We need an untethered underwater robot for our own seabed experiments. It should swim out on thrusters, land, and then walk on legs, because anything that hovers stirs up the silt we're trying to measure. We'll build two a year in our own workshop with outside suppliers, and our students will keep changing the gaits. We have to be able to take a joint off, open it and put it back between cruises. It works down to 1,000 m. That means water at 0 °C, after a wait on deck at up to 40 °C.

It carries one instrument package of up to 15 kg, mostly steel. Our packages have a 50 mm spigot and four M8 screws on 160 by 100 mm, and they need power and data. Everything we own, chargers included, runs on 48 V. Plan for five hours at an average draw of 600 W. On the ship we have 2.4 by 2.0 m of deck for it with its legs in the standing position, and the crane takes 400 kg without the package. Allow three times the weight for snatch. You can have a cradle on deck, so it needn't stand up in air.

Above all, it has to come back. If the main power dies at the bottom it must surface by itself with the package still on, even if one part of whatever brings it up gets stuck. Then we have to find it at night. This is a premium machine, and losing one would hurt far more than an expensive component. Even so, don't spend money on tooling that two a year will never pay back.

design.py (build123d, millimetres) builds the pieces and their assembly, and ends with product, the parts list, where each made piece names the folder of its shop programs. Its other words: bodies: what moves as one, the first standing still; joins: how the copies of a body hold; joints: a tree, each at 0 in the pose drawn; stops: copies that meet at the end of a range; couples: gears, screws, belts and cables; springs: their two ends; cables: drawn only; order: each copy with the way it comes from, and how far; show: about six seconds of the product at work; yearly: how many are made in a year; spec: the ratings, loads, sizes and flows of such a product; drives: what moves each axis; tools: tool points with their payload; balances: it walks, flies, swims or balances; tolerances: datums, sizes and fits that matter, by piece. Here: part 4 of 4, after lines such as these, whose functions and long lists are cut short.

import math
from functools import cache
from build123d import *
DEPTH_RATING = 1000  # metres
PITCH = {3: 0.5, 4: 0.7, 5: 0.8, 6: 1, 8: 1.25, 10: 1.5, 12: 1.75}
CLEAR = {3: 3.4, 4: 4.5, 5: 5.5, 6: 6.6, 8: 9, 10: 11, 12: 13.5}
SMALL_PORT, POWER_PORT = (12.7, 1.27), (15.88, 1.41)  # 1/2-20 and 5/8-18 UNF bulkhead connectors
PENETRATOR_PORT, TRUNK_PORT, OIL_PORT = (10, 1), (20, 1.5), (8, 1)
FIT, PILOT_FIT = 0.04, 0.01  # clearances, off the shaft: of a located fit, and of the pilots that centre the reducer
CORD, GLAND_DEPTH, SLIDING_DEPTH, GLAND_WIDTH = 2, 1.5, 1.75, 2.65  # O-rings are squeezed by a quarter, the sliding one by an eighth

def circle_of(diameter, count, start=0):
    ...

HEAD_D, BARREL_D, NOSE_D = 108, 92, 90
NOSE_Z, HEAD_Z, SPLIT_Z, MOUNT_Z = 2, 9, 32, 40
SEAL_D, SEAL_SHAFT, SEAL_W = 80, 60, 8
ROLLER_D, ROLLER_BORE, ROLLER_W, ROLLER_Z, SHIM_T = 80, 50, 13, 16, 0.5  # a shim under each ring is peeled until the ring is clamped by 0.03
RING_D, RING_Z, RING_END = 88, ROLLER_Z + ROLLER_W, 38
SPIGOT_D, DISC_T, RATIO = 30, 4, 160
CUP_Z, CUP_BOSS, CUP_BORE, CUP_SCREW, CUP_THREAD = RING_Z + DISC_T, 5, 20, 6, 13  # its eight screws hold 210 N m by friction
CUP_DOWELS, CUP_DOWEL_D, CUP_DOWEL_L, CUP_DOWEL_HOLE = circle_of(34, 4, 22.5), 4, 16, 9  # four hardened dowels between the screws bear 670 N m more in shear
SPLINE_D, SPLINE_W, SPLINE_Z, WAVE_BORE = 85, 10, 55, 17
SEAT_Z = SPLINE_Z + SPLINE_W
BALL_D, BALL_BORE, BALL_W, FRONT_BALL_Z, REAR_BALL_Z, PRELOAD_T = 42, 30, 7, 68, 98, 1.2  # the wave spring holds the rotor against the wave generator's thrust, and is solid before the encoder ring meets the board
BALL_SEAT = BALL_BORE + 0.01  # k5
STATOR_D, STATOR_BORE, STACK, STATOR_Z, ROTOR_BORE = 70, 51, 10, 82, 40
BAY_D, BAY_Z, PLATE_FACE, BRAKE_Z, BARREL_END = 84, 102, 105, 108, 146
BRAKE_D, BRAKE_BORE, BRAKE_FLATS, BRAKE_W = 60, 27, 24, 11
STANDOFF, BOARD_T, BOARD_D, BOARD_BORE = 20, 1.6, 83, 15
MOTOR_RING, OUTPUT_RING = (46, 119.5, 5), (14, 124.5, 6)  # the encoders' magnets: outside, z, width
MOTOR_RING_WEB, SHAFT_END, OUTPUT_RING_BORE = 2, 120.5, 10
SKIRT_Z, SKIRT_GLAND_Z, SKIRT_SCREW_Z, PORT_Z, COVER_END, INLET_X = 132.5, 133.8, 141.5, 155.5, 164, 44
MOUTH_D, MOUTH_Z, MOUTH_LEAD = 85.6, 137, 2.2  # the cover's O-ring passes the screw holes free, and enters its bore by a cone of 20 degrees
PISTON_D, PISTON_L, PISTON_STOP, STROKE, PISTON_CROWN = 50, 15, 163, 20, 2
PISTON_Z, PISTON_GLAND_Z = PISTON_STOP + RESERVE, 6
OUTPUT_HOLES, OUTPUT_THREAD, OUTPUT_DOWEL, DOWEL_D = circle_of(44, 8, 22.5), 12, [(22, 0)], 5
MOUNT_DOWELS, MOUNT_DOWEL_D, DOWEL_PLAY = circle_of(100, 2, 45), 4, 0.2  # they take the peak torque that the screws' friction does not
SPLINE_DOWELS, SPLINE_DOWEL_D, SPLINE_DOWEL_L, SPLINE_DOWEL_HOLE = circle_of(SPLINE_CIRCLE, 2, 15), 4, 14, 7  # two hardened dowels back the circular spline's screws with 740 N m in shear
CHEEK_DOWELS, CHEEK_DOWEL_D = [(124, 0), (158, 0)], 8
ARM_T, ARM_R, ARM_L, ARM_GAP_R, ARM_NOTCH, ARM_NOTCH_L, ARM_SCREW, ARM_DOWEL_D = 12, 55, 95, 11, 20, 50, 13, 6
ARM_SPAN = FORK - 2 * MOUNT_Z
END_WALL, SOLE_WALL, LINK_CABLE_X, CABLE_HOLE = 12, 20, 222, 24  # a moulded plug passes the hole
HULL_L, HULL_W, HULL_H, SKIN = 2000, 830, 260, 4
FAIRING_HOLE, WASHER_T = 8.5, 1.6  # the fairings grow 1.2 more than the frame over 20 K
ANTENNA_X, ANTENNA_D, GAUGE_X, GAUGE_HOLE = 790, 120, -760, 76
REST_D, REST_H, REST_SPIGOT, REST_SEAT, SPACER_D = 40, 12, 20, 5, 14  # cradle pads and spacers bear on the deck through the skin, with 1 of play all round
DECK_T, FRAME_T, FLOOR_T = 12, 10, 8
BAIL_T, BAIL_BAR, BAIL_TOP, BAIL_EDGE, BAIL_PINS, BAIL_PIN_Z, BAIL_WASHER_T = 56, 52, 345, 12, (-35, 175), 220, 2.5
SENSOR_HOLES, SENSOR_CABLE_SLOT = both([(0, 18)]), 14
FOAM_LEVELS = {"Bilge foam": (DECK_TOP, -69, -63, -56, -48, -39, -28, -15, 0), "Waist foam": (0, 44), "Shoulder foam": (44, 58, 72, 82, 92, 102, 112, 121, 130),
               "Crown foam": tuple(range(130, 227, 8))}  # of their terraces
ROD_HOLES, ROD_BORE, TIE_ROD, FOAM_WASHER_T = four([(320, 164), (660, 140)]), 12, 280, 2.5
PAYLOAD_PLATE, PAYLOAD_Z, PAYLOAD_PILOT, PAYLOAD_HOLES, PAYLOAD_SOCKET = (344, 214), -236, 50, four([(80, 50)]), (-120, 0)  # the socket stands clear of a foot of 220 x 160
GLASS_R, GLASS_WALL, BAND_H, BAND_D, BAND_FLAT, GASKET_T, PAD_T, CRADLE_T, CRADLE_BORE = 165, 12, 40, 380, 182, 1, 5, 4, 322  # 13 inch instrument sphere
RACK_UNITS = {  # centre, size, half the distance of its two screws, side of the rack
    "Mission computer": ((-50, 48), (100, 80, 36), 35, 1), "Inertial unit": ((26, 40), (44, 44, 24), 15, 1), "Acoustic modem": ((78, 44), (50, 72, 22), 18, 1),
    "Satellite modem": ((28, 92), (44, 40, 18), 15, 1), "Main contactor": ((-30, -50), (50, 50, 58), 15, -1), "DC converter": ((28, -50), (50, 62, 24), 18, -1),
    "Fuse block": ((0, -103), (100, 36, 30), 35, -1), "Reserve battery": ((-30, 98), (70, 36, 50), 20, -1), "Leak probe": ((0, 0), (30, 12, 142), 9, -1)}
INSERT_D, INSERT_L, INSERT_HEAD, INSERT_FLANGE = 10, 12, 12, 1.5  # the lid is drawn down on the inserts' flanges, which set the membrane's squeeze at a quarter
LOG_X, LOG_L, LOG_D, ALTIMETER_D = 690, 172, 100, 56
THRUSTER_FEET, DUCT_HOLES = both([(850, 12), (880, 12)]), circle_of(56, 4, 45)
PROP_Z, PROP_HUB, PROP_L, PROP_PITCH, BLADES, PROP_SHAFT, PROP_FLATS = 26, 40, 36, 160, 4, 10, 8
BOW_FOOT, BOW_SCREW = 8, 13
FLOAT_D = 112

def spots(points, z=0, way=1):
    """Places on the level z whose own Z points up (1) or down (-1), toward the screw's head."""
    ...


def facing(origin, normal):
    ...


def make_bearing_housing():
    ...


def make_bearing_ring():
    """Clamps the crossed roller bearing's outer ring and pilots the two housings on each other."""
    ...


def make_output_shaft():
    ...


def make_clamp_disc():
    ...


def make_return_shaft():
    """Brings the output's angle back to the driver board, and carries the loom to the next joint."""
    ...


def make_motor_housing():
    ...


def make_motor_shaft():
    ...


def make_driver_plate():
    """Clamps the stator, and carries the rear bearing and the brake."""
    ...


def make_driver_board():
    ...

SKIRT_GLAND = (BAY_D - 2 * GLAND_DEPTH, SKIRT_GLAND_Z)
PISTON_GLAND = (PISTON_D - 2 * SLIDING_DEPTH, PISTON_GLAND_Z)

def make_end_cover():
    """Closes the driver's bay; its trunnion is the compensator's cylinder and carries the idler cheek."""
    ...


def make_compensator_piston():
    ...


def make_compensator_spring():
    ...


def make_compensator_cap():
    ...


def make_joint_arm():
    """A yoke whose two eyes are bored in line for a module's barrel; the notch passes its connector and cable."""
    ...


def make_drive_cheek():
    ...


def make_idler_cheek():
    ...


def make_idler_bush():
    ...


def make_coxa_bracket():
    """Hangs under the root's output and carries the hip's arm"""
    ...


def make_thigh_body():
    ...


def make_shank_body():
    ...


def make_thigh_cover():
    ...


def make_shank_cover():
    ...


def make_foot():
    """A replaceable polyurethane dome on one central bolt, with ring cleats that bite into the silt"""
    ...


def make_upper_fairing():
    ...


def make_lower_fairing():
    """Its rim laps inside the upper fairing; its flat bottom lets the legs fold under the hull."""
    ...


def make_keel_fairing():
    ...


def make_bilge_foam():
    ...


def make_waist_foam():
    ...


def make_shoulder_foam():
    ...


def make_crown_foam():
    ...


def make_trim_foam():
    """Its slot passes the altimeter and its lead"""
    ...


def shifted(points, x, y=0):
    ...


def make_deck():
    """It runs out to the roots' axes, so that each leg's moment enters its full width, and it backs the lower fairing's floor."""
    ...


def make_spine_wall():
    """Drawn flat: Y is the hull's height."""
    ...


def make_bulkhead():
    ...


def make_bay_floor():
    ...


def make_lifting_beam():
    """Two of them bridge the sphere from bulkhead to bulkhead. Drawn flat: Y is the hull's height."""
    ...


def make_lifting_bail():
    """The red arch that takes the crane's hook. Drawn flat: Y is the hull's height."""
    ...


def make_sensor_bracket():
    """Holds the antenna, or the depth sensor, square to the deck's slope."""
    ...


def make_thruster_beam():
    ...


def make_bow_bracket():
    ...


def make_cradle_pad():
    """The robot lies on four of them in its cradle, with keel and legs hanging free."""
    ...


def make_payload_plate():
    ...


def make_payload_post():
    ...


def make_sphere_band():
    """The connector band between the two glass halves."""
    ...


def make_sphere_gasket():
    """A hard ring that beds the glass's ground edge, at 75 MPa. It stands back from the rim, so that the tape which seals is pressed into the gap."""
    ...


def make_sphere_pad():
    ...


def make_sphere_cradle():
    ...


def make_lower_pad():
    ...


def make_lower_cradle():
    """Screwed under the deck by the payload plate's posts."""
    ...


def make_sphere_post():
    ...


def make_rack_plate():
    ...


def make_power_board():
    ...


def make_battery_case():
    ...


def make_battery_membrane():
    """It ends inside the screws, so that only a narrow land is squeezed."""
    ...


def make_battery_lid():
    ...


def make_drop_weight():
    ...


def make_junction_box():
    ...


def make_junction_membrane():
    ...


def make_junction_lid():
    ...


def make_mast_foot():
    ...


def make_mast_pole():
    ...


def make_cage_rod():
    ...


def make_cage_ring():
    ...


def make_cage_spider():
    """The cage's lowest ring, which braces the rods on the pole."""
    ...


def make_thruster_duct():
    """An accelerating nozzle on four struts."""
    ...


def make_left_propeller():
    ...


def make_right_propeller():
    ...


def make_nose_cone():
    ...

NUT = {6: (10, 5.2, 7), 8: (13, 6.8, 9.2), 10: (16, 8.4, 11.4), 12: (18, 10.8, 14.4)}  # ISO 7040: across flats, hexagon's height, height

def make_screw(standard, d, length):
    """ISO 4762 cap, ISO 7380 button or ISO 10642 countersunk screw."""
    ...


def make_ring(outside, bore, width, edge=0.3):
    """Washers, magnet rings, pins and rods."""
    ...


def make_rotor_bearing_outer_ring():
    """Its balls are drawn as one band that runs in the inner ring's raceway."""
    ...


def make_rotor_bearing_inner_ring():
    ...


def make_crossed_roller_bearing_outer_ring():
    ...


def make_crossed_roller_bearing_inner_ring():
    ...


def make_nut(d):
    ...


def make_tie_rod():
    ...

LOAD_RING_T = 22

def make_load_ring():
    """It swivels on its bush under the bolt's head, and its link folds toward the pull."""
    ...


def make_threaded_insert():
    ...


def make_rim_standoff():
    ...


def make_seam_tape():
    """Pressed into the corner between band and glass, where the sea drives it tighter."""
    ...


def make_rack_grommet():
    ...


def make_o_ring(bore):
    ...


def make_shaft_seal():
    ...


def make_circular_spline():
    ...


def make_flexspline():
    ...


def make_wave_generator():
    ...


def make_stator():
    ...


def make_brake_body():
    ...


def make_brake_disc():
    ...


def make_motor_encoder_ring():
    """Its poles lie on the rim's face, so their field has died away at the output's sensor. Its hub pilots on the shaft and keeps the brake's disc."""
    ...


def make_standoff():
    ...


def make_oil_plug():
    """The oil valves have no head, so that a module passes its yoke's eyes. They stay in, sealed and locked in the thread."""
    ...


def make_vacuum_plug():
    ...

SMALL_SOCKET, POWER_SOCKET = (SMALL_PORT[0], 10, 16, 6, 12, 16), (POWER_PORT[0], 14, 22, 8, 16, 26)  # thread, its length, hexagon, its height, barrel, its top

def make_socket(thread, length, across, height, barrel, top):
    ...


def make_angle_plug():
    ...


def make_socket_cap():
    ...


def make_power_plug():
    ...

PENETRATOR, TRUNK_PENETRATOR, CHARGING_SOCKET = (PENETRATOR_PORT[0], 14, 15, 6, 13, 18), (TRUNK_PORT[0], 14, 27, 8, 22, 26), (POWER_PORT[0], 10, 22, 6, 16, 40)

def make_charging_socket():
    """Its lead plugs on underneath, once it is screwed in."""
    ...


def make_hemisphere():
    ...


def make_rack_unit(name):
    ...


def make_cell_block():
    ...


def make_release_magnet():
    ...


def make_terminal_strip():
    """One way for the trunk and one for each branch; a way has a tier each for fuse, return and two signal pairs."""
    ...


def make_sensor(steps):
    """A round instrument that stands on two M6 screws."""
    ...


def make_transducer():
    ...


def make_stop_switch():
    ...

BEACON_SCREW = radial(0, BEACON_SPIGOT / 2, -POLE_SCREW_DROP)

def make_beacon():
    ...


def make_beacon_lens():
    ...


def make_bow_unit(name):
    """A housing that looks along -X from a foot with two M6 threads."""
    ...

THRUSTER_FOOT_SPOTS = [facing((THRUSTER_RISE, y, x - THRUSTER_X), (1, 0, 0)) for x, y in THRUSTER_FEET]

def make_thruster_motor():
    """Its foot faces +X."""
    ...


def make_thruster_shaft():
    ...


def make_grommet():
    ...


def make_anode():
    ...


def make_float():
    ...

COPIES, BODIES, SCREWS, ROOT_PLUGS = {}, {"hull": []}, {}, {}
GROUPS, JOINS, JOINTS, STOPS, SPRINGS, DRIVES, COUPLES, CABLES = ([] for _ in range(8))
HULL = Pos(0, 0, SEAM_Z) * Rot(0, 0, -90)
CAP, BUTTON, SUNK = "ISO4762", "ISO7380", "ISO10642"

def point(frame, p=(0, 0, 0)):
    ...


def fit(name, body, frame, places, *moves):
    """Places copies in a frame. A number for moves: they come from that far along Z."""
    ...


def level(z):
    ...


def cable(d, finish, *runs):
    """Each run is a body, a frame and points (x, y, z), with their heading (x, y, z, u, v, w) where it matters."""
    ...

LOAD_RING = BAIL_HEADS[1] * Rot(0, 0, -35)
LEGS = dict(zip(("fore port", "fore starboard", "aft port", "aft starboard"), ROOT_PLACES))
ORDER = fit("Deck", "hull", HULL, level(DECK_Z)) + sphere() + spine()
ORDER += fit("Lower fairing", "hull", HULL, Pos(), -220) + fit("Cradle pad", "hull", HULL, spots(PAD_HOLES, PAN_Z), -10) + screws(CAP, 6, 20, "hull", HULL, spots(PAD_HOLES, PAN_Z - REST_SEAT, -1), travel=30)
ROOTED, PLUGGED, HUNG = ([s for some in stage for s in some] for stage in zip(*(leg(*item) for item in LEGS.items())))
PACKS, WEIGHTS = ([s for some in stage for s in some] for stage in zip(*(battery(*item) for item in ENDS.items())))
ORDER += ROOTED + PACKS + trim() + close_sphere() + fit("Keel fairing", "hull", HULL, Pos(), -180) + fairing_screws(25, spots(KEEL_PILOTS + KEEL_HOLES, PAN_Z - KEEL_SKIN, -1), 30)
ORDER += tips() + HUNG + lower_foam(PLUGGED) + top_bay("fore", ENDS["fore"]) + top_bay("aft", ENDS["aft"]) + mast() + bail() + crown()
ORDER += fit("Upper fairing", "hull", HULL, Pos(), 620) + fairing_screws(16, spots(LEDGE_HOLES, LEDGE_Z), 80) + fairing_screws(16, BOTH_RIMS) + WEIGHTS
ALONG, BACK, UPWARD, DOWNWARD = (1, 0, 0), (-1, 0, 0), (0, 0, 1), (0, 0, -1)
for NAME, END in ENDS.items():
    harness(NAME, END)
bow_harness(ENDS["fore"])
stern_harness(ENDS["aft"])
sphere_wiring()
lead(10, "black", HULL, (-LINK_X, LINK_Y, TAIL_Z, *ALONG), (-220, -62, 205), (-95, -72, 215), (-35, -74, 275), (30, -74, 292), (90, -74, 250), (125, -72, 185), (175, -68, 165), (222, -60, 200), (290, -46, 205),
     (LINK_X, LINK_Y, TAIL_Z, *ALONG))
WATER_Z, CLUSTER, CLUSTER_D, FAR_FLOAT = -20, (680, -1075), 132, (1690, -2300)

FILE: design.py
SLING = [(250, -128, 276), (242, -10, 266), (198, 62, 266), (134, 52, 268), (122, 0, 268), (142, -62, 272), (230, -135, 280), (285, -185, 265), (340, -320, 205), (380, -405, 115), (410, -470, 20),
         (480, -560, -20), (570, -675, -20), (675, -870, -35), (735, -1020, -100), (755, -1160, -95), (680, -1270, -25), (635, -1360, -20), (695, -1410, -20), (765, -1350, -20), (775, -1200, -85)]
RING_EYE = tuple((LOAD_RING * Pos(0, 44, LOAD_RING_T / 2)).position)
TAG_KNOT, TAG_EYE = (315, -675, WATER_Z), [(315, -675), (318, -722), (362, -772), (392, -762), (366, -706), (315, -675)]
TAG_LINE = [(*RING_EYE, 0, -1, 0), (215, -75, 275), (255, -62, 308), (325, -70, 290), (370, -200, 250), (345, -300, 245), (300, -375, 150), (235, -430, 45), (225, -515, -20), TAG_KNOT]
LINE_ON_DECK = [(RING_EYE[0] - 6, RING_EYE[1], RING_EYE[2] - 8, 0, -1, 0), (222, -84, 256), (262, -108, 264), (315, -180, 246), (372, -305, 192), (440, -368, 124), (520, -372, 98), (625, -352, 102), (755, -312, 105), (890, -280, 60), (1000, -390, 70),
                (995, -540, -10), (925, -645, -20), (805, -670, -20), (630, -560, -10), (490, -440, 0), (440, -398, 85), (470, -420, 30), (560, -520, -5)]
LINE_AFLOAT = [(705, -685), (810, -850), (895, -970), (1035, -1065), (1175, -1075), (1310, -995), (1410, -880), (1400, -735), (1280, -625), (1120, -600), (930, -595), (800, -690), (740, -850), (810, -1020), (930, -1180),
               (1090, -1250), (1270, -1285), (1430, -1235), (1530, -1120), (1550, -940), (1465, -740), (1330, -635), (1175, -625), (1070, -740), (1030, -925), (1070, -1195), (1140, -1490), (1215, -1700),
               (1320, -1890), (1415, -2035), (1495, -2130), (1545, -2230), (1610, -2200), (1645, -2090), (1660, -1940), (1615, -1885), (1510, -1960), (1475, -2060), (1520, -2165), (1620, -2160)]


def threaded(name, centre, angle):
    """A float with its bore level, between two stopper knots. Returns its line's run through it."""
    place, r = facing((*centre, WATER_Z), (*circle_of(2, 1, angle)[0], 0)), FLOAT_D / 2
    ORDER.extend(fit(name, "hull", HULL, place, 150))
    for end in (-1, 1):
        cable(20, "white fabric", ("hull", HULL * place, [(0, 0, end * z, 0, 0, end) for z in (r, r + 12)]))
    return "hull", HULL * place, [(0, 0, z, *UPWARD) for z in (-r - 12, r + 12)]


cable(36, "#6f6252 fabric", ("hull", HULL, SLING))
cable(10, "white fabric", ("hull", HULL, TAG_LINE))
for POINTS in (TAG_EYE, [(315, -675), (290, -680), (262, -700)], [(380, -772), (435, -820)]):  # the tag line's bowline, its loose end, and the lanyard in it
    cable(8, "white fabric", ("hull", HULL, [(x, y, WATER_Z) for x, y in POINTS]))
for X, Y in (TAG_EYE[0], (380, -772)):
    cable(20, "white fabric", ("hull", HULL, [(X - 5, Y + 8, WATER_Z), (X + 5, Y - 8, WATER_Z)]))
cable(10, "#c08a5c fabric", ("hull", HULL, LINE_ON_DECK + [(x, y, WATER_Z) for x, y in LINE_AFLOAT]), threaded("Orange float", FAR_FLOAT, -90))
for NAME, ANGLE in (("White float", 12), ("Orange float", 132), ("Orange float", 252)):
    cable(5, "white fabric", ("hull", HULL, [(745, -1085, -100), (*CLUSTER, -60)]), threaded(NAME, shifted(circle_of(CLUSTER_D, 1, ANGLE), *CLUSTER)[0], ANGLE))


def copies(name, piece):
    return [place * piece for place in COPIES[name]]


if __name__ == "__main__":
    assembly = Compound(children=[
        *copies("Deck", make_deck()),  # Deck
        *copies("Rack plate", make_rack_plate()),  # Rack plate
        *copies("Mission computer", make_rack_unit("Mission computer")),  # Mission computer
        *copies("Inertial unit", make_rack_unit("Inertial unit")),  # Inertial unit
        *copies("Acoustic modem", make_rack_unit("Acoustic modem")),  # Acoustic modem
        *copies("Main contactor", make_rack_unit("Main contactor")),  # Main contactor
        *copies("DC converter", make_rack_unit("DC converter")),  # DC converter
        *copies("Leak probe", make_rack_unit("Leak probe")),  # Leak probe
        *copies("Satellite modem", make_rack_unit("Satellite modem")),  # Satellite modem
        *copies("Fuse block", make_rack_unit("Fuse block")),  # Fuse block
        *copies("Reserve battery", make_rack_unit("Reserve battery")),  # Reserve battery
        *copies("Rack grommet", make_rack_grommet()),  # Rack grommet
        *copies("Board standoff", make_standoff()),  # Board standoff
        *copies("Power board", make_power_board()),  # Power board
        *copies("Sphere gasket", make_sphere_gasket()),  # Sphere gasket
        *copies("Glass hemisphere", make_hemisphere()),  # Glass hemisphere
        *copies("Seam tape", make_seam_tape()),  # Seam tape
        *copies("Sphere band", make_sphere_band()),  # Sphere band
        *copies("Power connector", make_socket(*POWER_SOCKET)),  # Power connector
        *copies("Vacuum plug", make_vacuum_plug()),  # Vacuum plug
        *copies("Coaxial connector", make_socket(*SMALL_SOCKET)),  # Coaxial connector
        *copies("Coaxial plug", make_angle_plug()),  # Coaxial plug
        *copies("Sphere pad", make_sphere_pad()),  # Sphere pad
        *copies("Sphere post", make_sphere_post()),  # Sphere post
        *copies("Sphere cradle", make_sphere_cradle()),  # Sphere cradle
        *copies("Lower pad", make_lower_pad()),  # Lower pad
        *copies("Lower cradle", make_lower_cradle()),  # Lower cradle
        *copies("Payload post", make_payload_post()),  # Payload post
        *copies("Payload plate", make_payload_plate()),  # Payload plate
        *copies("Cable socket", make_socket(*SMALL_SOCKET)),  # Cable socket
        *copies("Socket cap", make_socket_cap()),  # Socket cap
        *copies("Spine wall", make_spine_wall()),  # Spine wall
        *copies("Bulkhead", make_bulkhead()),  # Bulkhead
        *copies("Lifting beam", make_lifting_beam()),  # Lifting beam
        *copies("Zinc anode", make_anode()),  # Zinc anode
        *copies("Power plug", make_power_plug()),  # Power plug
        *copies("Lower fairing", make_lower_fairing()),  # Lower fairing
        *copies("Cradle pad", make_cradle_pad()),  # Cradle pad

        *copies("Frame spacer", make_ring(SPACER_D, CLEAR[6], SKIN, 0)),  # Frame spacer
        *copies("Fairing washer", make_ring(12, 6.4, WASHER_T, 0)),  # Fairing washer
        *copies("Bearing housing", make_bearing_housing()),  # Bearing housing
        *copies("Shaft seal", make_shaft_seal()),  # Shaft seal
        *copies("Outer bearing shim", make_ring(ROLLER_D - 0.2, 69, SHIM_T, 0)),  # Outer bearing shim
        *copies("Crossed roller bearing outer ring", make_crossed_roller_bearing_outer_ring()),  # Crossed roller bearing outer ring
        *copies("Crossed roller bearing inner ring", make_crossed_roller_bearing_inner_ring()),  # Crossed roller bearing inner ring
        *copies("Output shaft", make_output_shaft()),  # Output shaft
        *copies("Cup dowel", make_ring(CUP_DOWEL_D, 0, CUP_DOWEL_L, 0.4)),  # Cup dowel
        *copies("Inner bearing shim", make_ring(SEAL_SHAFT - 1, ROLLER_BORE + 0.2, SHIM_T, 0)),  # Inner bearing shim
        *copies("Clamp disc", make_clamp_disc()),  # Clamp disc
        *copies("Bearing ring", make_bearing_ring()),  # Bearing ring
        *copies("Housing O-ring", make_o_ring(RING_D)),  # Housing O-ring
        *copies("Flexspline", make_flexspline()),  # Flexspline
        *copies("Return shaft", make_return_shaft()),  # Return shaft
        *copies("Output dowel", make_ring(DOWEL_D, 0, 16, 0.5)),  # Output dowel
        *copies("Bulkhead connector", make_socket(*SMALL_SOCKET)),  # Bulkhead connector
        *copies("Motor shaft", make_motor_shaft()),  # Motor shaft
        *copies("Motor rotor", make_ring(STATOR_BORE - 1.2, ROTOR_BORE, STACK + 4)),  # Motor rotor
        *copies("Rotor bearing outer ring", make_rotor_bearing_outer_ring()),  # Rotor bearing outer ring
        *copies("Rotor bearing inner ring", make_rotor_bearing_inner_ring()),  # Rotor bearing inner ring
        *copies("End cover", make_end_cover()),  # End cover
        *copies("Cover O-ring", make_o_ring(SKIRT_GLAND[0])),  # Cover O-ring
        *copies("Compensator piston", make_compensator_piston()),  # Compensator piston
        *copies("Piston O-ring", make_o_ring(PISTON_GLAND[0])),  # Piston O-ring
        *copies("Compensator spring", make_compensator_spring()),  # Compensator spring
        *copies("Compensator cap", make_compensator_cap()),  # Compensator cap
        *copies("Fill plug", make_oil_plug()),  # Fill plug
        *copies("Relief valve", make_oil_plug()),  # Relief valve
        *copies("Motor housing", make_motor_housing()),  # Motor housing
        *copies("Mount dowel", make_ring(MOUNT_DOWEL_D, 0, 12, 0.4)),  # Mount dowel
        *copies("Motor stator", make_stator()),  # Motor stator
        *copies("Preload washer", make_ring(BALL_D - 0.6, 37, PRELOAD_T, 0)),  # Preload washer
        *copies("Driver plate", make_driver_plate()),  # Driver plate
        *copies("Spline dowel", make_ring(SPLINE_DOWEL_D, 0, SPLINE_DOWEL_L, 0.4)),  # Spline dowel
        *copies("Circular spline", make_circular_spline()),  # Circular spline
        *copies("Wave generator", make_wave_generator()),  # Wave generator
        *copies("Brake body", make_brake_body()),  # Brake body
        *copies("Brake disc", make_brake_disc()),  # Brake disc
        *copies("Motor encoder ring", make_motor_encoder_ring()),  # Motor encoder ring
        *copies("Driver board", make_driver_board()),  # Driver board
        *copies("Output encoder ring", make_ring(OUTPUT_RING[0], OUTPUT_RING_BORE, OUTPUT_RING[2])),  # Output encoder ring
        *copies("Angle plug", make_angle_plug()),  # Angle plug
        *copies("Arm dowel", make_ring(ARM_DOWEL_D, 0, 20, 0.6)),  # Arm dowel
        *copies("Joint arm", make_joint_arm()),  # Joint arm
        *copies("Drive cheek", make_drive_cheek()),  # Drive cheek
        *copies("Idler cheek", make_idler_cheek()),  # Idler cheek
        *copies("Idler bush", make_idler_bush()),  # Idler bush
        *copies("Cheek dowel", make_ring(CHEEK_DOWEL_D, 0, 20, 0.8)),  # Cheek dowel
        *copies("Thigh body", make_thigh_body()),  # Thigh body
        *copies("Cable bush", make_ring(CABLE_HOLE + 0.6, 8, 10, 1)),  # Cable bush
        *copies("Blanking plug", make_socket(*SMALL_SOCKET[:5], 7)),  # Blanking plug
        *copies("Shank body", make_shank_body()),  # Shank body
        *copies("Foot", make_foot()),  # Foot
        *copies("Foot washer", make_ring(20, 10.5, 2, 0)),  # Foot washer
        *copies("Shank cover", make_shank_cover()),  # Shank cover
        *copies("Thigh cover", make_thigh_cover()),  # Thigh cover
        *copies("Coxa bracket", make_coxa_bracket()),  # Coxa bracket
        *copies("Battery case", make_battery_case()),  # Battery case
        *copies("Threaded insert", make_threaded_insert()),  # Threaded insert
        *copies("Battery cell block", make_cell_block()),  # Battery cell block
        *copies("Battery lid", make_battery_lid()),  # Battery lid
        *copies("Battery membrane", make_battery_membrane()),  # Battery membrane
        *copies("Release magnet", make_release_magnet()),  # Release magnet
        *copies("Doppler log", make_sensor([(LOG_D, LOG_L)])),  # Doppler log
        *copies("Drop weight", make_drop_weight()),  # Drop weight
        *copies("Altimeter", make_sensor([(ALTIMETER_D, LOG_L)])),  # Altimeter
        *copies("Keel fairing", make_keel_fairing()),  # Keel fairing
        *copies("Junction box", make_junction_box()),  # Junction box
        *copies("Cable penetrator", make_socket(*PENETRATOR)),  # Cable penetrator
        *copies("Trunk penetrator", make_socket(*TRUNK_PENETRATOR)),  # Trunk penetrator
        *copies("Terminal strip", make_terminal_strip()),  # Terminal strip
        *copies("Junction lid", make_junction_lid()),  # Junction lid
        *copies("Junction membrane", make_junction_membrane()),  # Junction membrane
        *copies("Bay floor", make_bay_floor()),  # Bay floor
        *copies("Charging socket", make_charging_socket()),  # Charging socket
        *copies("Sensor bracket", make_sensor_bracket()),  # Sensor bracket
        *copies("Depth sensor", make_sensor([(54, 30), (30, 48)])),  # Depth sensor
        *copies("Lock nut M6", make_nut(6)),  # Lock nut M6
        *copies("Acoustic transducer", make_transducer()),  # Acoustic transducer
        *copies("Emergency stop switch", make_stop_switch()),  # Emergency stop switch
        *copies("Satellite antenna", make_sensor([(56, 58), (ANTENNA_D, 70)])),  # Satellite antenna
        *copies("Mast foot", make_mast_foot()),  # Mast foot
        *copies("Mast pole", make_mast_pole()),  # Mast pole
        *copies("Cage rod", make_cage_rod()),  # Cage rod
        *copies("Cage spider", make_cage_spider()),  # Cage spider
        *copies("Cage ring", make_cage_ring()),  # Cage ring
        *copies("Grommet", make_grommet()),  # Grommet
        *copies("Beacon body", make_beacon()),  # Beacon body
        *copies("Beacon lens", make_beacon_lens()),  # Beacon lens
        *copies("Thruster beam", make_thruster_beam()),  # Thruster beam
        *copies("Bow bracket", make_bow_bracket()),  # Bow bracket
        *copies("Lamp", make_bow_unit("Lamp")),  # Lamp
        *copies("Camera", make_bow_unit("Camera")),  # Camera
        *copies("Sonar", make_bow_unit("Sonar")),  # Sonar
        *copies("Thruster motor", make_thruster_motor()),  # Thruster motor
        *copies("Thruster shaft", make_thruster_shaft()),  # Thruster shaft
        *copies("Nose cone", make_nose_cone()),  # Nose cone
        *copies("Thruster duct", make_thruster_duct()),  # Thruster duct
        *copies("Left propeller", make_left_propeller()),  # Left propeller
        *copies("Propeller washer", make_ring(16, 8.4, 1.6, 0)),  # Propeller washer
        *copies("Lock nut M8", make_nut(8)),  # Lock nut M8
        *copies("Right propeller", make_right_propeller()),  # Right propeller
        *copies("Bilge foam", make_bilge_foam()),  # Bilge foam
        *copies("Waist foam", make_waist_foam()),  # Waist foam
        *copies("Shoulder foam", make_shoulder_foam()),  # Shoulder foam
        *copies("Crown foam", make_crown_foam()),  # Crown foam
        *copies("Trim foam", make_trim_foam()),  # Trim foam
        *copies("Trim washer", make_ring(24, 8.4, 2, 0)),  # Trim washer
        *copies("Rim standoff", make_rim_standoff()),  # Rim standoff
        *copies("Tie rod", make_tie_rod()),  # Tie rod
        *copies("Foam washer", make_ring(30, 10.5, FOAM_WASHER_T, 0)),  # Foam washer
        *copies("Lock nut M10", make_nut(10)),  # Lock nut M10
        *copies("Lifting bail", make_lifting_bail()),  # Lifting bail
        *copies("Bail washer", make_ring(24, 13, BAIL_WASHER_T, 0)),  # Bail washer
        *copies("Lock nut M12", make_nut(12)),  # Lock nut M12
        *copies("Upper fairing", make_upper_fairing()),  # Upper fairing
        *copies("Load ring", make_load_ring()),  # Load ring
        *copies("Orange float", make_float()),  # Orange float
        *copies("White float", make_float()),  # White float
        *copies("Countersunk screw M3x8", make_screw(SUNK, 3, 8)),  # Countersunk screw M3x8
        *copies("Countersunk screw M6x25", make_screw(SUNK, 6, 25)),  # Countersunk screw M6x25
        *copies("Cap screw M3x16", make_screw(CAP, 3, 16)),  # Cap screw M3x16
        *copies("Cap screw M4x12", make_screw(CAP, 4, 12)),  # Cap screw M4x12
        *copies("Cap screw M4x16", make_screw(CAP, 4, 16)),  # Cap screw M4x16
        *copies("Cap screw M4x30", make_screw(CAP, 4, 30)),  # Cap screw M4x30
        *copies("Cap screw M4x40", make_screw(CAP, 4, 40)),  # Cap screw M4x40
        *copies("Cap screw M5x12", make_screw(CAP, 5, 12)),  # Cap screw M5x12
        *copies("Cap screw M6x20", make_screw(CAP, 6, 20)),  # Cap screw M6x20
        *copies("Cup screw M6x20", make_screw(CAP, 6, 20)),  # Cup screw M6x20
        *copies("Cap screw M6x25", make_screw(CAP, 6, 25)),  # Cap screw M6x25
        *copies("Cap screw M6x50", make_screw(CAP, 6, 50)),  # Cap screw M6x50
        *copies("Cap screw M8x20", make_screw(CAP, 8, 20)),  # Cap screw M8x20
        *copies("Cap screw M8x160", make_screw(CAP, 8, 160)),  # Cap screw M8x160
        *copies("Cap screw M10x40", make_screw(CAP, 10, 40)),  # Cap screw M10x40
        *copies("Cap screw M12x100", make_screw(CAP, 12, 100)),  # Cap screw M12x100
        *copies("Cap screw M12x120", make_screw(CAP, 12, 120)),  # Cap screw M12x120
        *copies("Button screw M3x8", make_screw(BUTTON, 3, 8)),  # Button screw M3x8
        *copies("Button screw M4x10", make_screw(BUTTON, 4, 10)),  # Button screw M4x10
        *copies("Button screw M5x16", make_screw(BUTTON, 5, 16)),  # Button screw M5x16
        *copies("Button screw M5x20", make_screw(BUTTON, 5, 20)),  # Button screw M5x20
        *copies("Button screw M6x16", make_screw(BUTTON, 6, 16)),  # Button screw M6x16
        *copies("Button screw M6x20", make_screw(BUTTON, 6, 20)),  # Button screw M6x20
        *copies("Button screw M6x25", make_screw(BUTTON, 6, 25)),  # Button screw M6x25
    ])

ALLOY, SHEET_ALLOY, STAINLESS, ACETAL = "aluminium 6061-T6", "aluminium 5052-H32", "stainless steel 316", "acetal (POM)"
ORANGE = "#f26a12 paint"
MADE = [  # material, finish, pieces
    # Anodising is masked in the threads and under the screws' heads, so that each link is one conductor with its anodes
    (ALLOY, "anodised aluminium", ["Bearing housing", "Bearing ring", "Motor housing", "Driver plate", "End cover", "Joint arm", "Drive cheek", "Idler cheek", "Coxa bracket", "Thigh body", "Shank body",
                                   "Deck", "Sphere band", "Sphere cradle", "Lower cradle", "Sphere post", "Payload post", "Payload plate", "Battery lid"]),
    (ALLOY, "black anodised aluminium", ["Spine wall", "Bulkhead", "Bay floor", "Lifting beam", "Junction box", "Junction lid", "Thruster beam", "Bow bracket"]),
    (ALLOY, "#d8281c paint", ["Lifting bail"]),
    (SHEET_ALLOY, "anodised aluminium", ["Thigh cover", "Shank cover", "Rack plate", "Sensor bracket"]),
    (STAINLESS, "stainless steel", ["Output shaft", "Clamp disc", "Return shaft", "Motor shaft", "Compensator cap", "Mast foot", "Cage rod", "Cage ring", "Cage spider", "Compensator spring"]),
    (STAINLESS, "black paint", ["Mast pole"]),
    ("mild steel S235", "dark grey paint", ["Drop weight"]),
    (ACETAL, "black plastic", ["Compensator piston", "Idler bush", "Battery case", "Cradle pad"]),
    ("TPU", "black rubber", ["Foot"]),
    ("phenolic laminate", "brown plastic", ["Sphere gasket"]),
    ("rubber NBR", "grey rubber", ["Sphere pad", "Lower pad", "Battery membrane", "Junction membrane"]),
    ("ASA", ORANGE, ["Upper fairing", "Lower fairing"]),
    ("ASA", "black plastic", ["Keel fairing", "Thruster duct", "Left propeller", "Right propeller"]),
    ("ASA", "#b8281e plastic", ["Nose cone"]),
    ("foam", "#e8b45a plastic", [*FOAM_LEVELS, "Trim foam"]),
    ("FR4", "green", ["Driver board", "Power board"])]
PIECES = {name: {"folder": name.lower().replace(" ", "_"), "material": material, "finish": finish} for material, finish, names in MADE for name in names}


def thread(male, d, place, length, pitch=None):
    """A thread that runs from the place along its -Z."""
    return {"male": male, "d": d, "pitch": pitch or PITCH[d], "from": point(place), "to": point(place, (0, 0, -length))}


def unit(bought, material, finish, grams, *threads):
    return {"bought": bought, "material": material, "finish": finish, "grams": grams} | ({"threads": list(threads)} if threads else {})


def stud(kind, length):
    return thread(True, kind[0], Pos(), length, kind[1])


def sockets(d, places, depth):
    return [thread(False, d, p, depth) for p in places]


PIECES["Deck"]["threads"] = sockets(10, spots(ROD_HOLES, DECK_T), DECK_T)
REDUCER = f"strain wave reducer, cup component set 25, {RATIO} to 1, 67 N m, with a hollow bolted wave generator"
MOTOR = "frameless torque motor 70 x 10, bore 40, 20 poles, 48 V, 0.75 N m, with a platinum winding sensor"
ROLLER = "crossed roller bearing 50 x 80 x 13, split outer ring, 20.9 kN"
BALL = "deep groove ball bearing 6806, 30 x 42 x 7"
BRAKE = "spring-applied brake 1 N m, 48 V 5 W, bore 27 with two flats, 60 x 11, for running in oil"
THRUSTER = "oil-filled brushless thruster motor with driver and encoder, 48 V 750 W, 3.5 N m, 2000 rpm, 1500 m"
BEACON = "strobe and radio beacon 48 V 3 W with reserve battery, 1500 m"
FLOAT = "deep-water line float 112 with a centre hole, 1500 m"
FOOTING = sockets(6, spots(SENSOR_HOLES, 0, -1), 14)
BOW_FOOTING = sockets(6, spots([(-BOW_SCREW, 0), (BOW_SCREW, 0)], 0, -1), 12)
RACK = {"Mission computer": ("mission and gait computer 12 V 15 W with three CAN ports and Ethernet", 420), "Inertial unit": ("inertial measuring unit 12 V 1 W", 70), "Acoustic modem": ("acoustic modem 12 V 8 W", 110),
        "Satellite modem": ("GNSS receiver and satellite modem 12 V 2 W, for one antenna", 45), "Main contactor": ("contactor 150 A, coil 48 V 3 W", 330),
        "DC converter": ("isolated DC converter 48 V to 12 V 60 W", 180), "Fuse block": ("bolt-down fuse block 58 V: 2 x 60 A on the switched bar, 2 x 3 A on the batteries' bar", 190),
        "Reserve battery": ("reserve battery 44 V 0.8 Ah with its charger and fuse: a feed of 48 V 0.2 A keeps it full, and it cuts in for an hour when that fails", 260), "Leak probe": ("leak probe", 40)}
PIECES |= {
    "Circular spline": unit(REDUCER, "cast iron", "grey steel", 210), "Flexspline": unit(REDUCER, "alloy steel", "bright steel", 84), "Wave generator": unit(REDUCER, "bearing steel", "bright steel", 126),
    "Motor stator": unit(MOTOR, "laminated silicon steel and copper", "copper", 170), "Motor rotor": unit(MOTOR, "steel ring with neodymium magnets", "nickel", 72),
    "Crossed roller bearing outer ring": unit(ROLLER, "bearing steel", "ground steel", 157), "Crossed roller bearing inner ring": unit(ROLLER, "bearing steel", "ground steel", 113),
    "Rotor bearing outer ring": unit(BALL, "bearing steel", "ground steel", 16), "Rotor bearing inner ring": unit(BALL, "bearing steel", "ground steel", 10),
    "Brake body": unit(BRAKE, "steel", "black steel", 115), "Brake disc": unit(BRAKE, "steel", "steel", 35),
    "Motor encoder ring": unit("magnetic encoder ring 46 x 36 with 20 poles on its face, as the motor has, on an aluminium hub", "sintered neodymium and aluminium", "nickel", 29),
    "Output encoder ring": unit("absolute magnetic encoder ring 14 x 10 x 6, two poles across, N42", "sintered neodymium", "nickel", 3),
    "Shaft seal": unit("rotary shaft seal 60 x 80 x 8, type A, nbr", "rubber", "black rubber", 39),
    "Preload washer": unit(f"nested wave spring washer 41.4 x 37 for a 6806 bearing, 3 turns of 0.3, 180 N at {PRELOAD_T}", "spring steel", "steel", 2),
    "Housing O-ring": {"bought": f"ORING {RING_D}x{CORD}", "material": "rubber NBR"},
    "Cover O-ring": {"bought": f"ORING {SKIRT_GLAND[0]:g}x{CORD}", "material": "rubber NBR"},
    "Piston O-ring": {"bought": f"ORING {PISTON_GLAND[0]:g}x{CORD}", "material": "rubber NBR"},
    "Outer bearing shim": unit("laminated shim 79.8 x 69 x 0.5, peels in steps of 0.025", STAINLESS, "steel", 5),
    "Inner bearing shim": unit("laminated shim 59 x 50.2 x 0.5, peels in steps of 0.025", STAINLESS, "steel", 3),
    "Mount dowel": {"bought": f"ISO2338 {MOUNT_DOWEL_D}x12", "material": STAINLESS}, "Cheek dowel": {"bought": f"ISO2338 {CHEEK_DOWEL_D}x20", "material": STAINLESS},
    "Cup dowel": unit(f"hardened dowel pin ISO 8734, {CUP_DOWEL_D} m6 x {CUP_DOWEL_L}", "bearing steel", "ground steel", 1.6),
    "Spline dowel": unit(f"hardened dowel pin ISO 8734, {SPLINE_DOWEL_D} m6 x {SPLINE_DOWEL_L}", "bearing steel", "ground steel", 1.4),
    "Cable bush": unit("split cable bush for a hole of 24, grips a cable of 8", "rubber CR", "black rubber", 5),
    "Charging socket": unit("subsea charging socket 5/8-18, 20 A, pluggable at both ends, with the pressure cap that switches the batteries on", STAINLESS, "black rubber", 80, stud(POWER_PORT, 10)),
    "Fairing washer": {"bought": "ISO7089 M6", "material": STAINLESS}, "Bail washer": {"bought": "ISO7089 M12", "material": STAINLESS},
    "Output dowel": {"bought": f"ISO2338 {DOWEL_D}x16", "material": STAINLESS}, "Arm dowel": {"bought": f"ISO2338 {ARM_DOWEL_D}x20", "material": STAINLESS},
    "Board standoff": unit("male-female hexagon standoff M3 x 20 + 8, 5.5 across flats", "stainless steel", "steel", 4, thread(True, 3, Pos(), 8), thread(False, 3, level(STANDOFF), 8)),
    "Fill plug": unit("screw-in filling valve M8x1 with a check ball and a sealing screw, hexagon socket 4, coated with a sealing thread lock", STAINLESS, "steel", 3, stud(OIL_PORT, 8)),
    "Vacuum plug": unit("collared screw plug M8x1 to DIN 908, with an NBR seal ring in its collar, 400 bar, hexagon socket 4", STAINLESS, "steel", 5, stud(OIL_PORT, 8)),
    "Relief valve": unit("screw-in relief and bleed valve M8x1, 0.7 bar, coated with a sealing thread lock", STAINLESS, "steel", 3, stud(OIL_PORT, 8)),
    "Bulkhead connector": unit("keyed subsea bulkhead connector 1/2-20, 8 pins of 12 A, three to a pole, with its O-ring", STAINLESS, "steel", 26, stud(SMALL_PORT, 10)),
    "Blanking plug": unit("subsea blanking plug 1/2-20 with its O-ring", STAINLESS, "steel", 21, stud(SMALL_PORT, 10)),
    "Angle plug": unit("keyed right-angle subsea plug, 8 pins of 12 A", "rubber CR", "black rubber", 11),
    "Power connector": unit("keyed subsea bulkhead connector 5/8-18, 2 x 60 A and 12 signal pins, with its O-ring", STAINLESS, "steel", 65, stud(POWER_PORT, 14)),
    "Power plug": unit("keyed subsea plug, 2 x 60 A and 12 signal pins", "rubber CR", "black rubber", 45),
    "Cable penetrator": unit("potted subsea cable penetrator M10x1 with its O-ring", STAINLESS, "steel", 25, stud(PENETRATOR_PORT, 14)),
    "Trunk penetrator": unit("potted subsea cable penetrator M20x1.5 for a cable of 12, with its O-ring", STAINLESS, "steel", 85, stud(TRUNK_PORT, 14)),
    "Cable socket": unit("keyed subsea socket 1/2-20, 8 pins of 12 A, moulded to its lead", STAINLESS, "steel", 26, stud(SMALL_PORT, 10)),
    "Socket cap": unit("subsea sealing cap for a socket of 8 pins", "rubber CR", "black rubber", 4),
    "Coaxial connector": unit("coaxial subsea bulkhead connector 1/2-20, 50 ohm, with its O-ring", STAINLESS, "steel", 26, stud(SMALL_PORT, 10)),
    "Coaxial plug": unit("right-angle coaxial subsea plug, 50 ohm", "rubber CR", "black rubber", 11),
    "Terminal strip": unit("distribution block, 80 A, 10 ways of 6 poles, each branch with a pressure-tolerant fuse of 3 or 30 A", "PA6-GF30", "black plastic", 150),
    "Seam tape": unit("butyl sealing strip under self-fusing tape, for instrument spheres", "rubber, butyl", "black rubber", 50),
    "Rack grommet": unit("open cable grommet for a hole of 40 in a plate of 3", "rubber CR", "black rubber", 4),
    "Threaded insert": unit("flanged threaded insert M6 in M10 x 12, flange 12 x 1.5", STAINLESS, "steel", 5, thread(True, INSERT_D, Pos(), INSERT_L),
                            thread(False, 6, level(INSERT_FLANGE), INSERT_L + INSERT_FLANGE)),
    "Rim standoff": unit("round bonding standoff 16 x 40 with a thread M6", "PA6-GF30", "black plastic", 10, thread(False, 6, Pos(), 16)),
    "Frame spacer": unit("spacer ring 14 x 6.6 x 4", STAINLESS, "steel", 4), "Trim washer": unit("large washer ISO 7093 M8", STAINLESS, "steel", 6),
    "Glass hemisphere": unit("borosilicate instrument hemisphere 13 inch, 330 x 12, 7000 m", "glass", "clear", 4250),
    "Battery cell block": unit("pressure-tolerant lithium polymer battery 48 V 35 Ah, with a 60 A fuse, protection board and thermistor", "lithium cells", "blue plastic", 11500),
    "Release magnet": unit("potted permanent holding magnet 70 x 45, 720 N without current, released by a pulse of 48 V 12 W", "steel", "steel", 1100),
    "Doppler log": unit("Doppler velocity log 48 V 5 W, 1500 m", "titanium", "dark grey plastic", 2300, *FOOTING),
    "Altimeter": unit("acoustic altimeter 48 V 2 W, 3000 m", "titanium", "dark grey plastic", 900, *FOOTING),
    "Depth sensor": unit("depth sensor 150 bar, 48 V 0.5 W", "titanium", "#a8430c plastic", 280, *FOOTING),
    "Satellite antenna": unit("satellite and GNSS antenna, 1500 m", "polyurethane", "#d9d5c3 plastic", 480, *FOOTING),
    "Acoustic transducer": unit("acoustic modem transducer, 2000 m", "polyurethane", "black plastic", 450),
    "Emergency stop switch": unit("magnetic pull-off emergency stop switch, reed contact, 1500 m", "acetal", "black plastic", 60, stud(POWER_PORT, 10)),
    "Beacon body": unit(BEACON, "aluminium", "dark grey paint", 480, *sockets(4, [BEACON_SCREW], 10)), "Beacon lens": unit(BEACON, "glass", "white plastic", 160),
    "Lamp": unit("subsea LED lamp 48 V 30 W, 1500 m", "aluminium", "black paint", 520, *BOW_FOOTING),
    "Camera": unit("subsea camera 48 V 4 W, 1500 m", "aluminium", "black paint", 480, *BOW_FOOTING),
    "Sonar": unit("forward imaging sonar 48 V 15 W, 1500 m", "aluminium", "black paint", 900, *BOW_FOOTING),
    "Thruster motor": unit(THRUSTER, "aluminium", "dark grey paint", 2300, *sockets(6, THRUSTER_FOOT_SPOTS, 12), *sockets(5, spots(DUCT_HOLES), 10)),
    "Thruster shaft": unit(THRUSTER, STAINLESS, "steel", 95, thread(True, 8, level(PROP_Z + PROP_L + 13), 14)),
    "Grommet": unit("split push-in cable grommet for a hole of 24 in a plate of 5", "rubber CR", "black rubber", 3),
    "Zinc anode": unit("zinc disc anode 44 x 12", "zinc", "zinc", 110),
    "Tie rod": {"bought": f"ROD M10x{TIE_ROD}", "material": STAINLESS},
    "Foam washer": unit("large washer ISO 7093 M10", STAINLESS, "steel", 12),
    "Foot washer": {"bought": "ISO7089 M10", "material": STAINLESS}, "Propeller washer": {"bought": "ISO7089 M8", "material": STAINLESS},
    "Orange float": unit(FLOAT, "ABS", "#f7923a plastic", 260), "White float": unit(FLOAT, "ABS", "white plastic", 260),
    "Load ring": unit("swivelling bolt-on load ring for M12, 1 t in any direction", "duplex stainless steel", "steel", 240)}
PIECES |= {name: unit(bought, "aluminium", "grey paint", grams, *sockets(4, spots([(-RACK_UNITS[name][2], 0), (RACK_UNITS[name][2], 0)], 0, -1), 9)) for name, (bought, grams) in RACK.items()}
PIECES |= {f"Lock nut M{d}": {"bought": f"ISO7040 M{d}", "material": STAINLESS} for d in NUT}
IN_OIL = ("Cap screw M3x16", "Cap screw M4x16", f"Cup screw M{CUP_SCREW}x20")  # the screws of reducer and brake
# Every screw and tie rod that has no lock nut is set with thread lock; in aluminium this also keeps the sea out of the thread. It is not listed as a piece
PIECES |= {name: {"bought": "{} M{}x{}".format(*size), "material": "alloy steel, class 12.9" if name in IN_OIL else f"{STAINLESS}, class A4-80"} for name, size in SCREWS.items()}


def seat(d, z, size, position=None, ra=0.8):
    """A round seat on the piece's Z axis."""
    return {"at": [0, 0, z], "d": d, "size": size, "ra": ra} | ({"position": position} if position else {})


def drawing(face, register, *features):
    return {"general": "ISO 2768-mK", "datums": [face, register], "features": list(features)}


CENTRING, WIDE_CENTRING = 0.025, 0.03  # the position zone of each seat that centres the reducer; the circular spline's wide seat has what a lathe holds in one chucking with the pilot
TOLERANCES = {  # the chain of pilots that centres the reducer, the bearing seats, the seals' faces and the glass's bed
    "Bearing housing": drawing([0, -47, SPLIT_Z], [0, 0, ROLLER_Z + 5], seat(ROLLER_D, ROLLER_Z + 5, "H7"), seat(RING_D, SPLIT_Z - 1.5, "H6", CENTRING), seat(SEAL_D, NOSE_Z + 4, "H8", ra=1.6)),
    "Bearing ring": drawing([0, 39, RING_Z], [0, (RING_D - PILOT_FIT) / 2, SPLIT_Z], seat(RING_D - PILOT_FIT, SPLIT_Z, "h6")),
    "Motor housing": drawing([0, -48, SPLIT_Z], [0, 0, RING_END - 2], seat(RING_D, RING_END - 2, "H6"), seat(SPLINE_D, SPLINE_Z + 5, "H6", WIDE_CENTRING), seat(BALL_D, FRONT_BALL_Z + 3, "H7", CENTRING),
                             seat(STATOR_D + FIT, BAY_Z - 5, "H7", 0.03), seat(BAY_D, SKIRT_GLAND_Z, "H8"), seat(BARREL_D - 2 * FIT, MOUNT_Z + 6, "h8", ra=1.6)),
    "Output shaft": drawing([28, 0, 0], [0, ROLLER_BORE / 2, ROLLER_Z + 5], seat(ROLLER_BORE, ROLLER_Z + 5, "h6"), seat(SEAL_SHAFT, 8, "h9", ra=0.4), seat(CUP_BORE - PILOT_FIT, CUP_Z + 2, "h6", CENTRING),
                            seat(SPIGOT_D - FIT, -5, "h7", ra=1.6)),
    "Motor shaft": drawing([0, 16, FRONT_BALL_Z + BALL_W], [0, BALL_SEAT / 2, FRONT_BALL_Z + 3], seat(BALL_SEAT, FRONT_BALL_Z + 3, "js6"), seat(BALL_SEAT, REAR_BALL_Z + 3, "js6", 0.03),
                           seat(WAVE_BORE - PILOT_FIT, SEAT_Z - 3, "h6", CENTRING), seat(ROTOR_BORE - FIT, STATOR_Z + 5, "h7", ra=1.6), seat(BRAKE_BORE - FIT, BRAKE_Z + 6, "h7", ra=1.6)),
    "Driver plate": drawing([0, 34.4, STATOR_Z + STACK], [0, (STATOR_D + FIT - PILOT_FIT) / 2, BAY_Z - 5], seat(STATOR_D + FIT - PILOT_FIT, BAY_Z - 5, "h7"), seat(BALL_D, REAR_BALL_Z + 4, "H7", CENTRING)),
    "End cover": drawing([0, 44.3, BARREL_END], [0, BAY_D / 2 - FIT, MOUTH_Z], seat(BAY_D - 2 * FIT, MOUTH_Z, "h8", ra=1.6), seat(PISTON_D, PISTON_Z, "H8", ra=0.4)),
    "Joint arm": drawing([-50, 0, 0], [0, 0, ARM_T / 2], seat(BARREL_D, ARM_T / 2, "H7", ra=1.6), seat(BARREL_D, ARM_SPAN - ARM_T / 2, "H7", 0.03, 1.6)),
    "Sphere band": drawing([0, GLASS_R - 6, -BAND_H / 2], [0, BAND_D / 2, 0], *({"at": [0, GLASS_R - 6, end * BAND_H / 2], "place": 0.025, "ra": 0.8} for end in (-1, 1))),
    "together": [["Output shaft", "Clamp disc"]]}  # the dowel holes are reamed through both with the bought cup clamped on them, and the three stay a set


def pose(seconds, turns, *legs):
    """Each leg's root (forward is positive), hip and knee, and the turns that the propellers have made."""
    move = {f"{side} thruster": 360 * turns for side in ("port", "starboard")}
    for name, (root, hip, knee) in zip(LEGS, legs):
        move |= {f"{name} root": -root if "port" in name else root, f"{name} hip": hip, f"{name} knee": knee}
    return {"move": move, "seconds": seconds}


STAND, FIN, TUCK = (0, 0, 0), (-25, -5, 80), (-15, -45, -40)
AHEAD, ASTERN, LIFTED = (8, 0, 0), (-8, 0, 0), (0, 14, -8)
SHOW = [pose(1.6, 4, FIN, FIN, TUCK, TUCK), pose(1.6, 8, *[STAND] * 4),  # it cruises with its front legs as fins, and lands
        pose(0.8, 8, LIFTED, STAND, STAND, LIFTED), pose(0.9, 8, AHEAD, ASTERN, ASTERN, AHEAD),  # it walks on diagonal pairs, at the 0.08 m/s that its feet's grip allows
        pose(0.9, 8, STAND, LIFTED, LIFTED, STAND), pose(0.9, 8, ASTERN, AHEAD, AHEAD, ASTERN), pose(0.9, 8, LIFTED, STAND, STAND, LIFTED), pose(0.4, 8, *[STAND] * 4)]

product = {
    "name": "Deep-sea crawling and swimming robot (four-legged underwater vehicle)",
    "yearly": 2,
    "pieces": PIECES,
    "bodies": BODIES,
    "joins": JOINS,  # each plug is pushed on and then kept by its locking sleeve, which is not drawn
    "joints": sorted(JOINTS, key=lambda joint: joint["name"] not in [drive["joint"] for drive in DRIVES]),
    "stops": STOPS,
    "springs": SPRINGS,
    "couples": COUPLES,
    "drives": DRIVES,  # the legs are rated for the weight in water, 70 N, or up to 200 N with the payload; in air the robot hangs by its bail or lies on its four pads in a cradle
    "tools": [{"on": "Payload plate-1", "at": point(HULL, (0, 0, PAYLOAD_Z)), "payload_kg": 15}],
    "balances": True,  # shedding its four weights takes off 370 N: it then rises with 300 N, or 175 N with the payload, and floats with the antenna's face dry
    # 48 V rail: two batteries of 35 Ah, each behind its fuse of 60 A, through the main contactor of 150 A to the fuse block, and from there by two trunks, each fused at 60 A, to the junction boxes.
    #   There each branch has its own way and fuse: 30 A for a leg or a thruster, 3 A for the others. The aft trunk carries 50 A with all drives at their rating.
    #   The charging socket in the fore bay reaches both batteries; its cap switches their protection boards on. The second cap, for deck trials, does so through its hold-to-run switch; it is not listed.
    #   Each leg: one cable of 30 A with CAN, from board to board. A joint draws 3 A from it, 10 A at peak, which its board turns into 5 A and 14 A in the motor; it also runs the brake,
    #   the winding sensor and two encoders. Fore and aft each have a CAN line of 500 kbit/s from knee to knee, ended by the jumper on each knee's board; the power board has a third.
    #   Thrusters: 16 A each; their own drivers hold them to 750 W, so the peak torque comes below half speed.
    #   Lamp, beacon, log, altimeter and the payload's socket have a lead each; camera, sonar and depth sensor share a moulded branch.
    # 12 V rail: the DC converter, 5 A, on a tap of 3 A ahead of the contactor, for computer, inertial unit, acoustic modem and satellite modem.
    #   The acoustic modem drives its transducer by a screened pair in the aft trunk; the antenna has its own coaxial lead into the sphere.
    # The power board, on the other tap and on the reserve battery, switches the contactor's coil and reads the leak probe. The stop switch lies in the coil's lead, so it cuts all drives and the brakes close.
    #   Before the contactor closes, a relay on the board fills the drives' capacitors through 5.6 ohm, by the third core of the contactor's lead. The reserve's third core feeds its charger.
    #   The release magnets hold without current. The board pulses them on command, or on a leak, a dead battery or the dive's time limit, and only once the dive is under way.
    # A cable of several cores is drawn as one, and the ties that hold the harness to the frame are left out
    "cables": CABLES,
    "tolerances": TOLERANCES,
    "order": GROUPS + ORDER,  # once closed, joints, batteries and junction boxes take 7 l of oil in all, and the sphere is pumped down; the oil is not listed
    "show": SHOW,
    "spec": {"grams": 355000, "volts": 48, "watts": 600, "run_hours": 5, "depth_m": DEPTH_RATING, "ip": 68, "use": "outdoor, wet", "celsius": [0, 40], "ambient": 30}}  # mass, with oil and cables, and draw are estimates
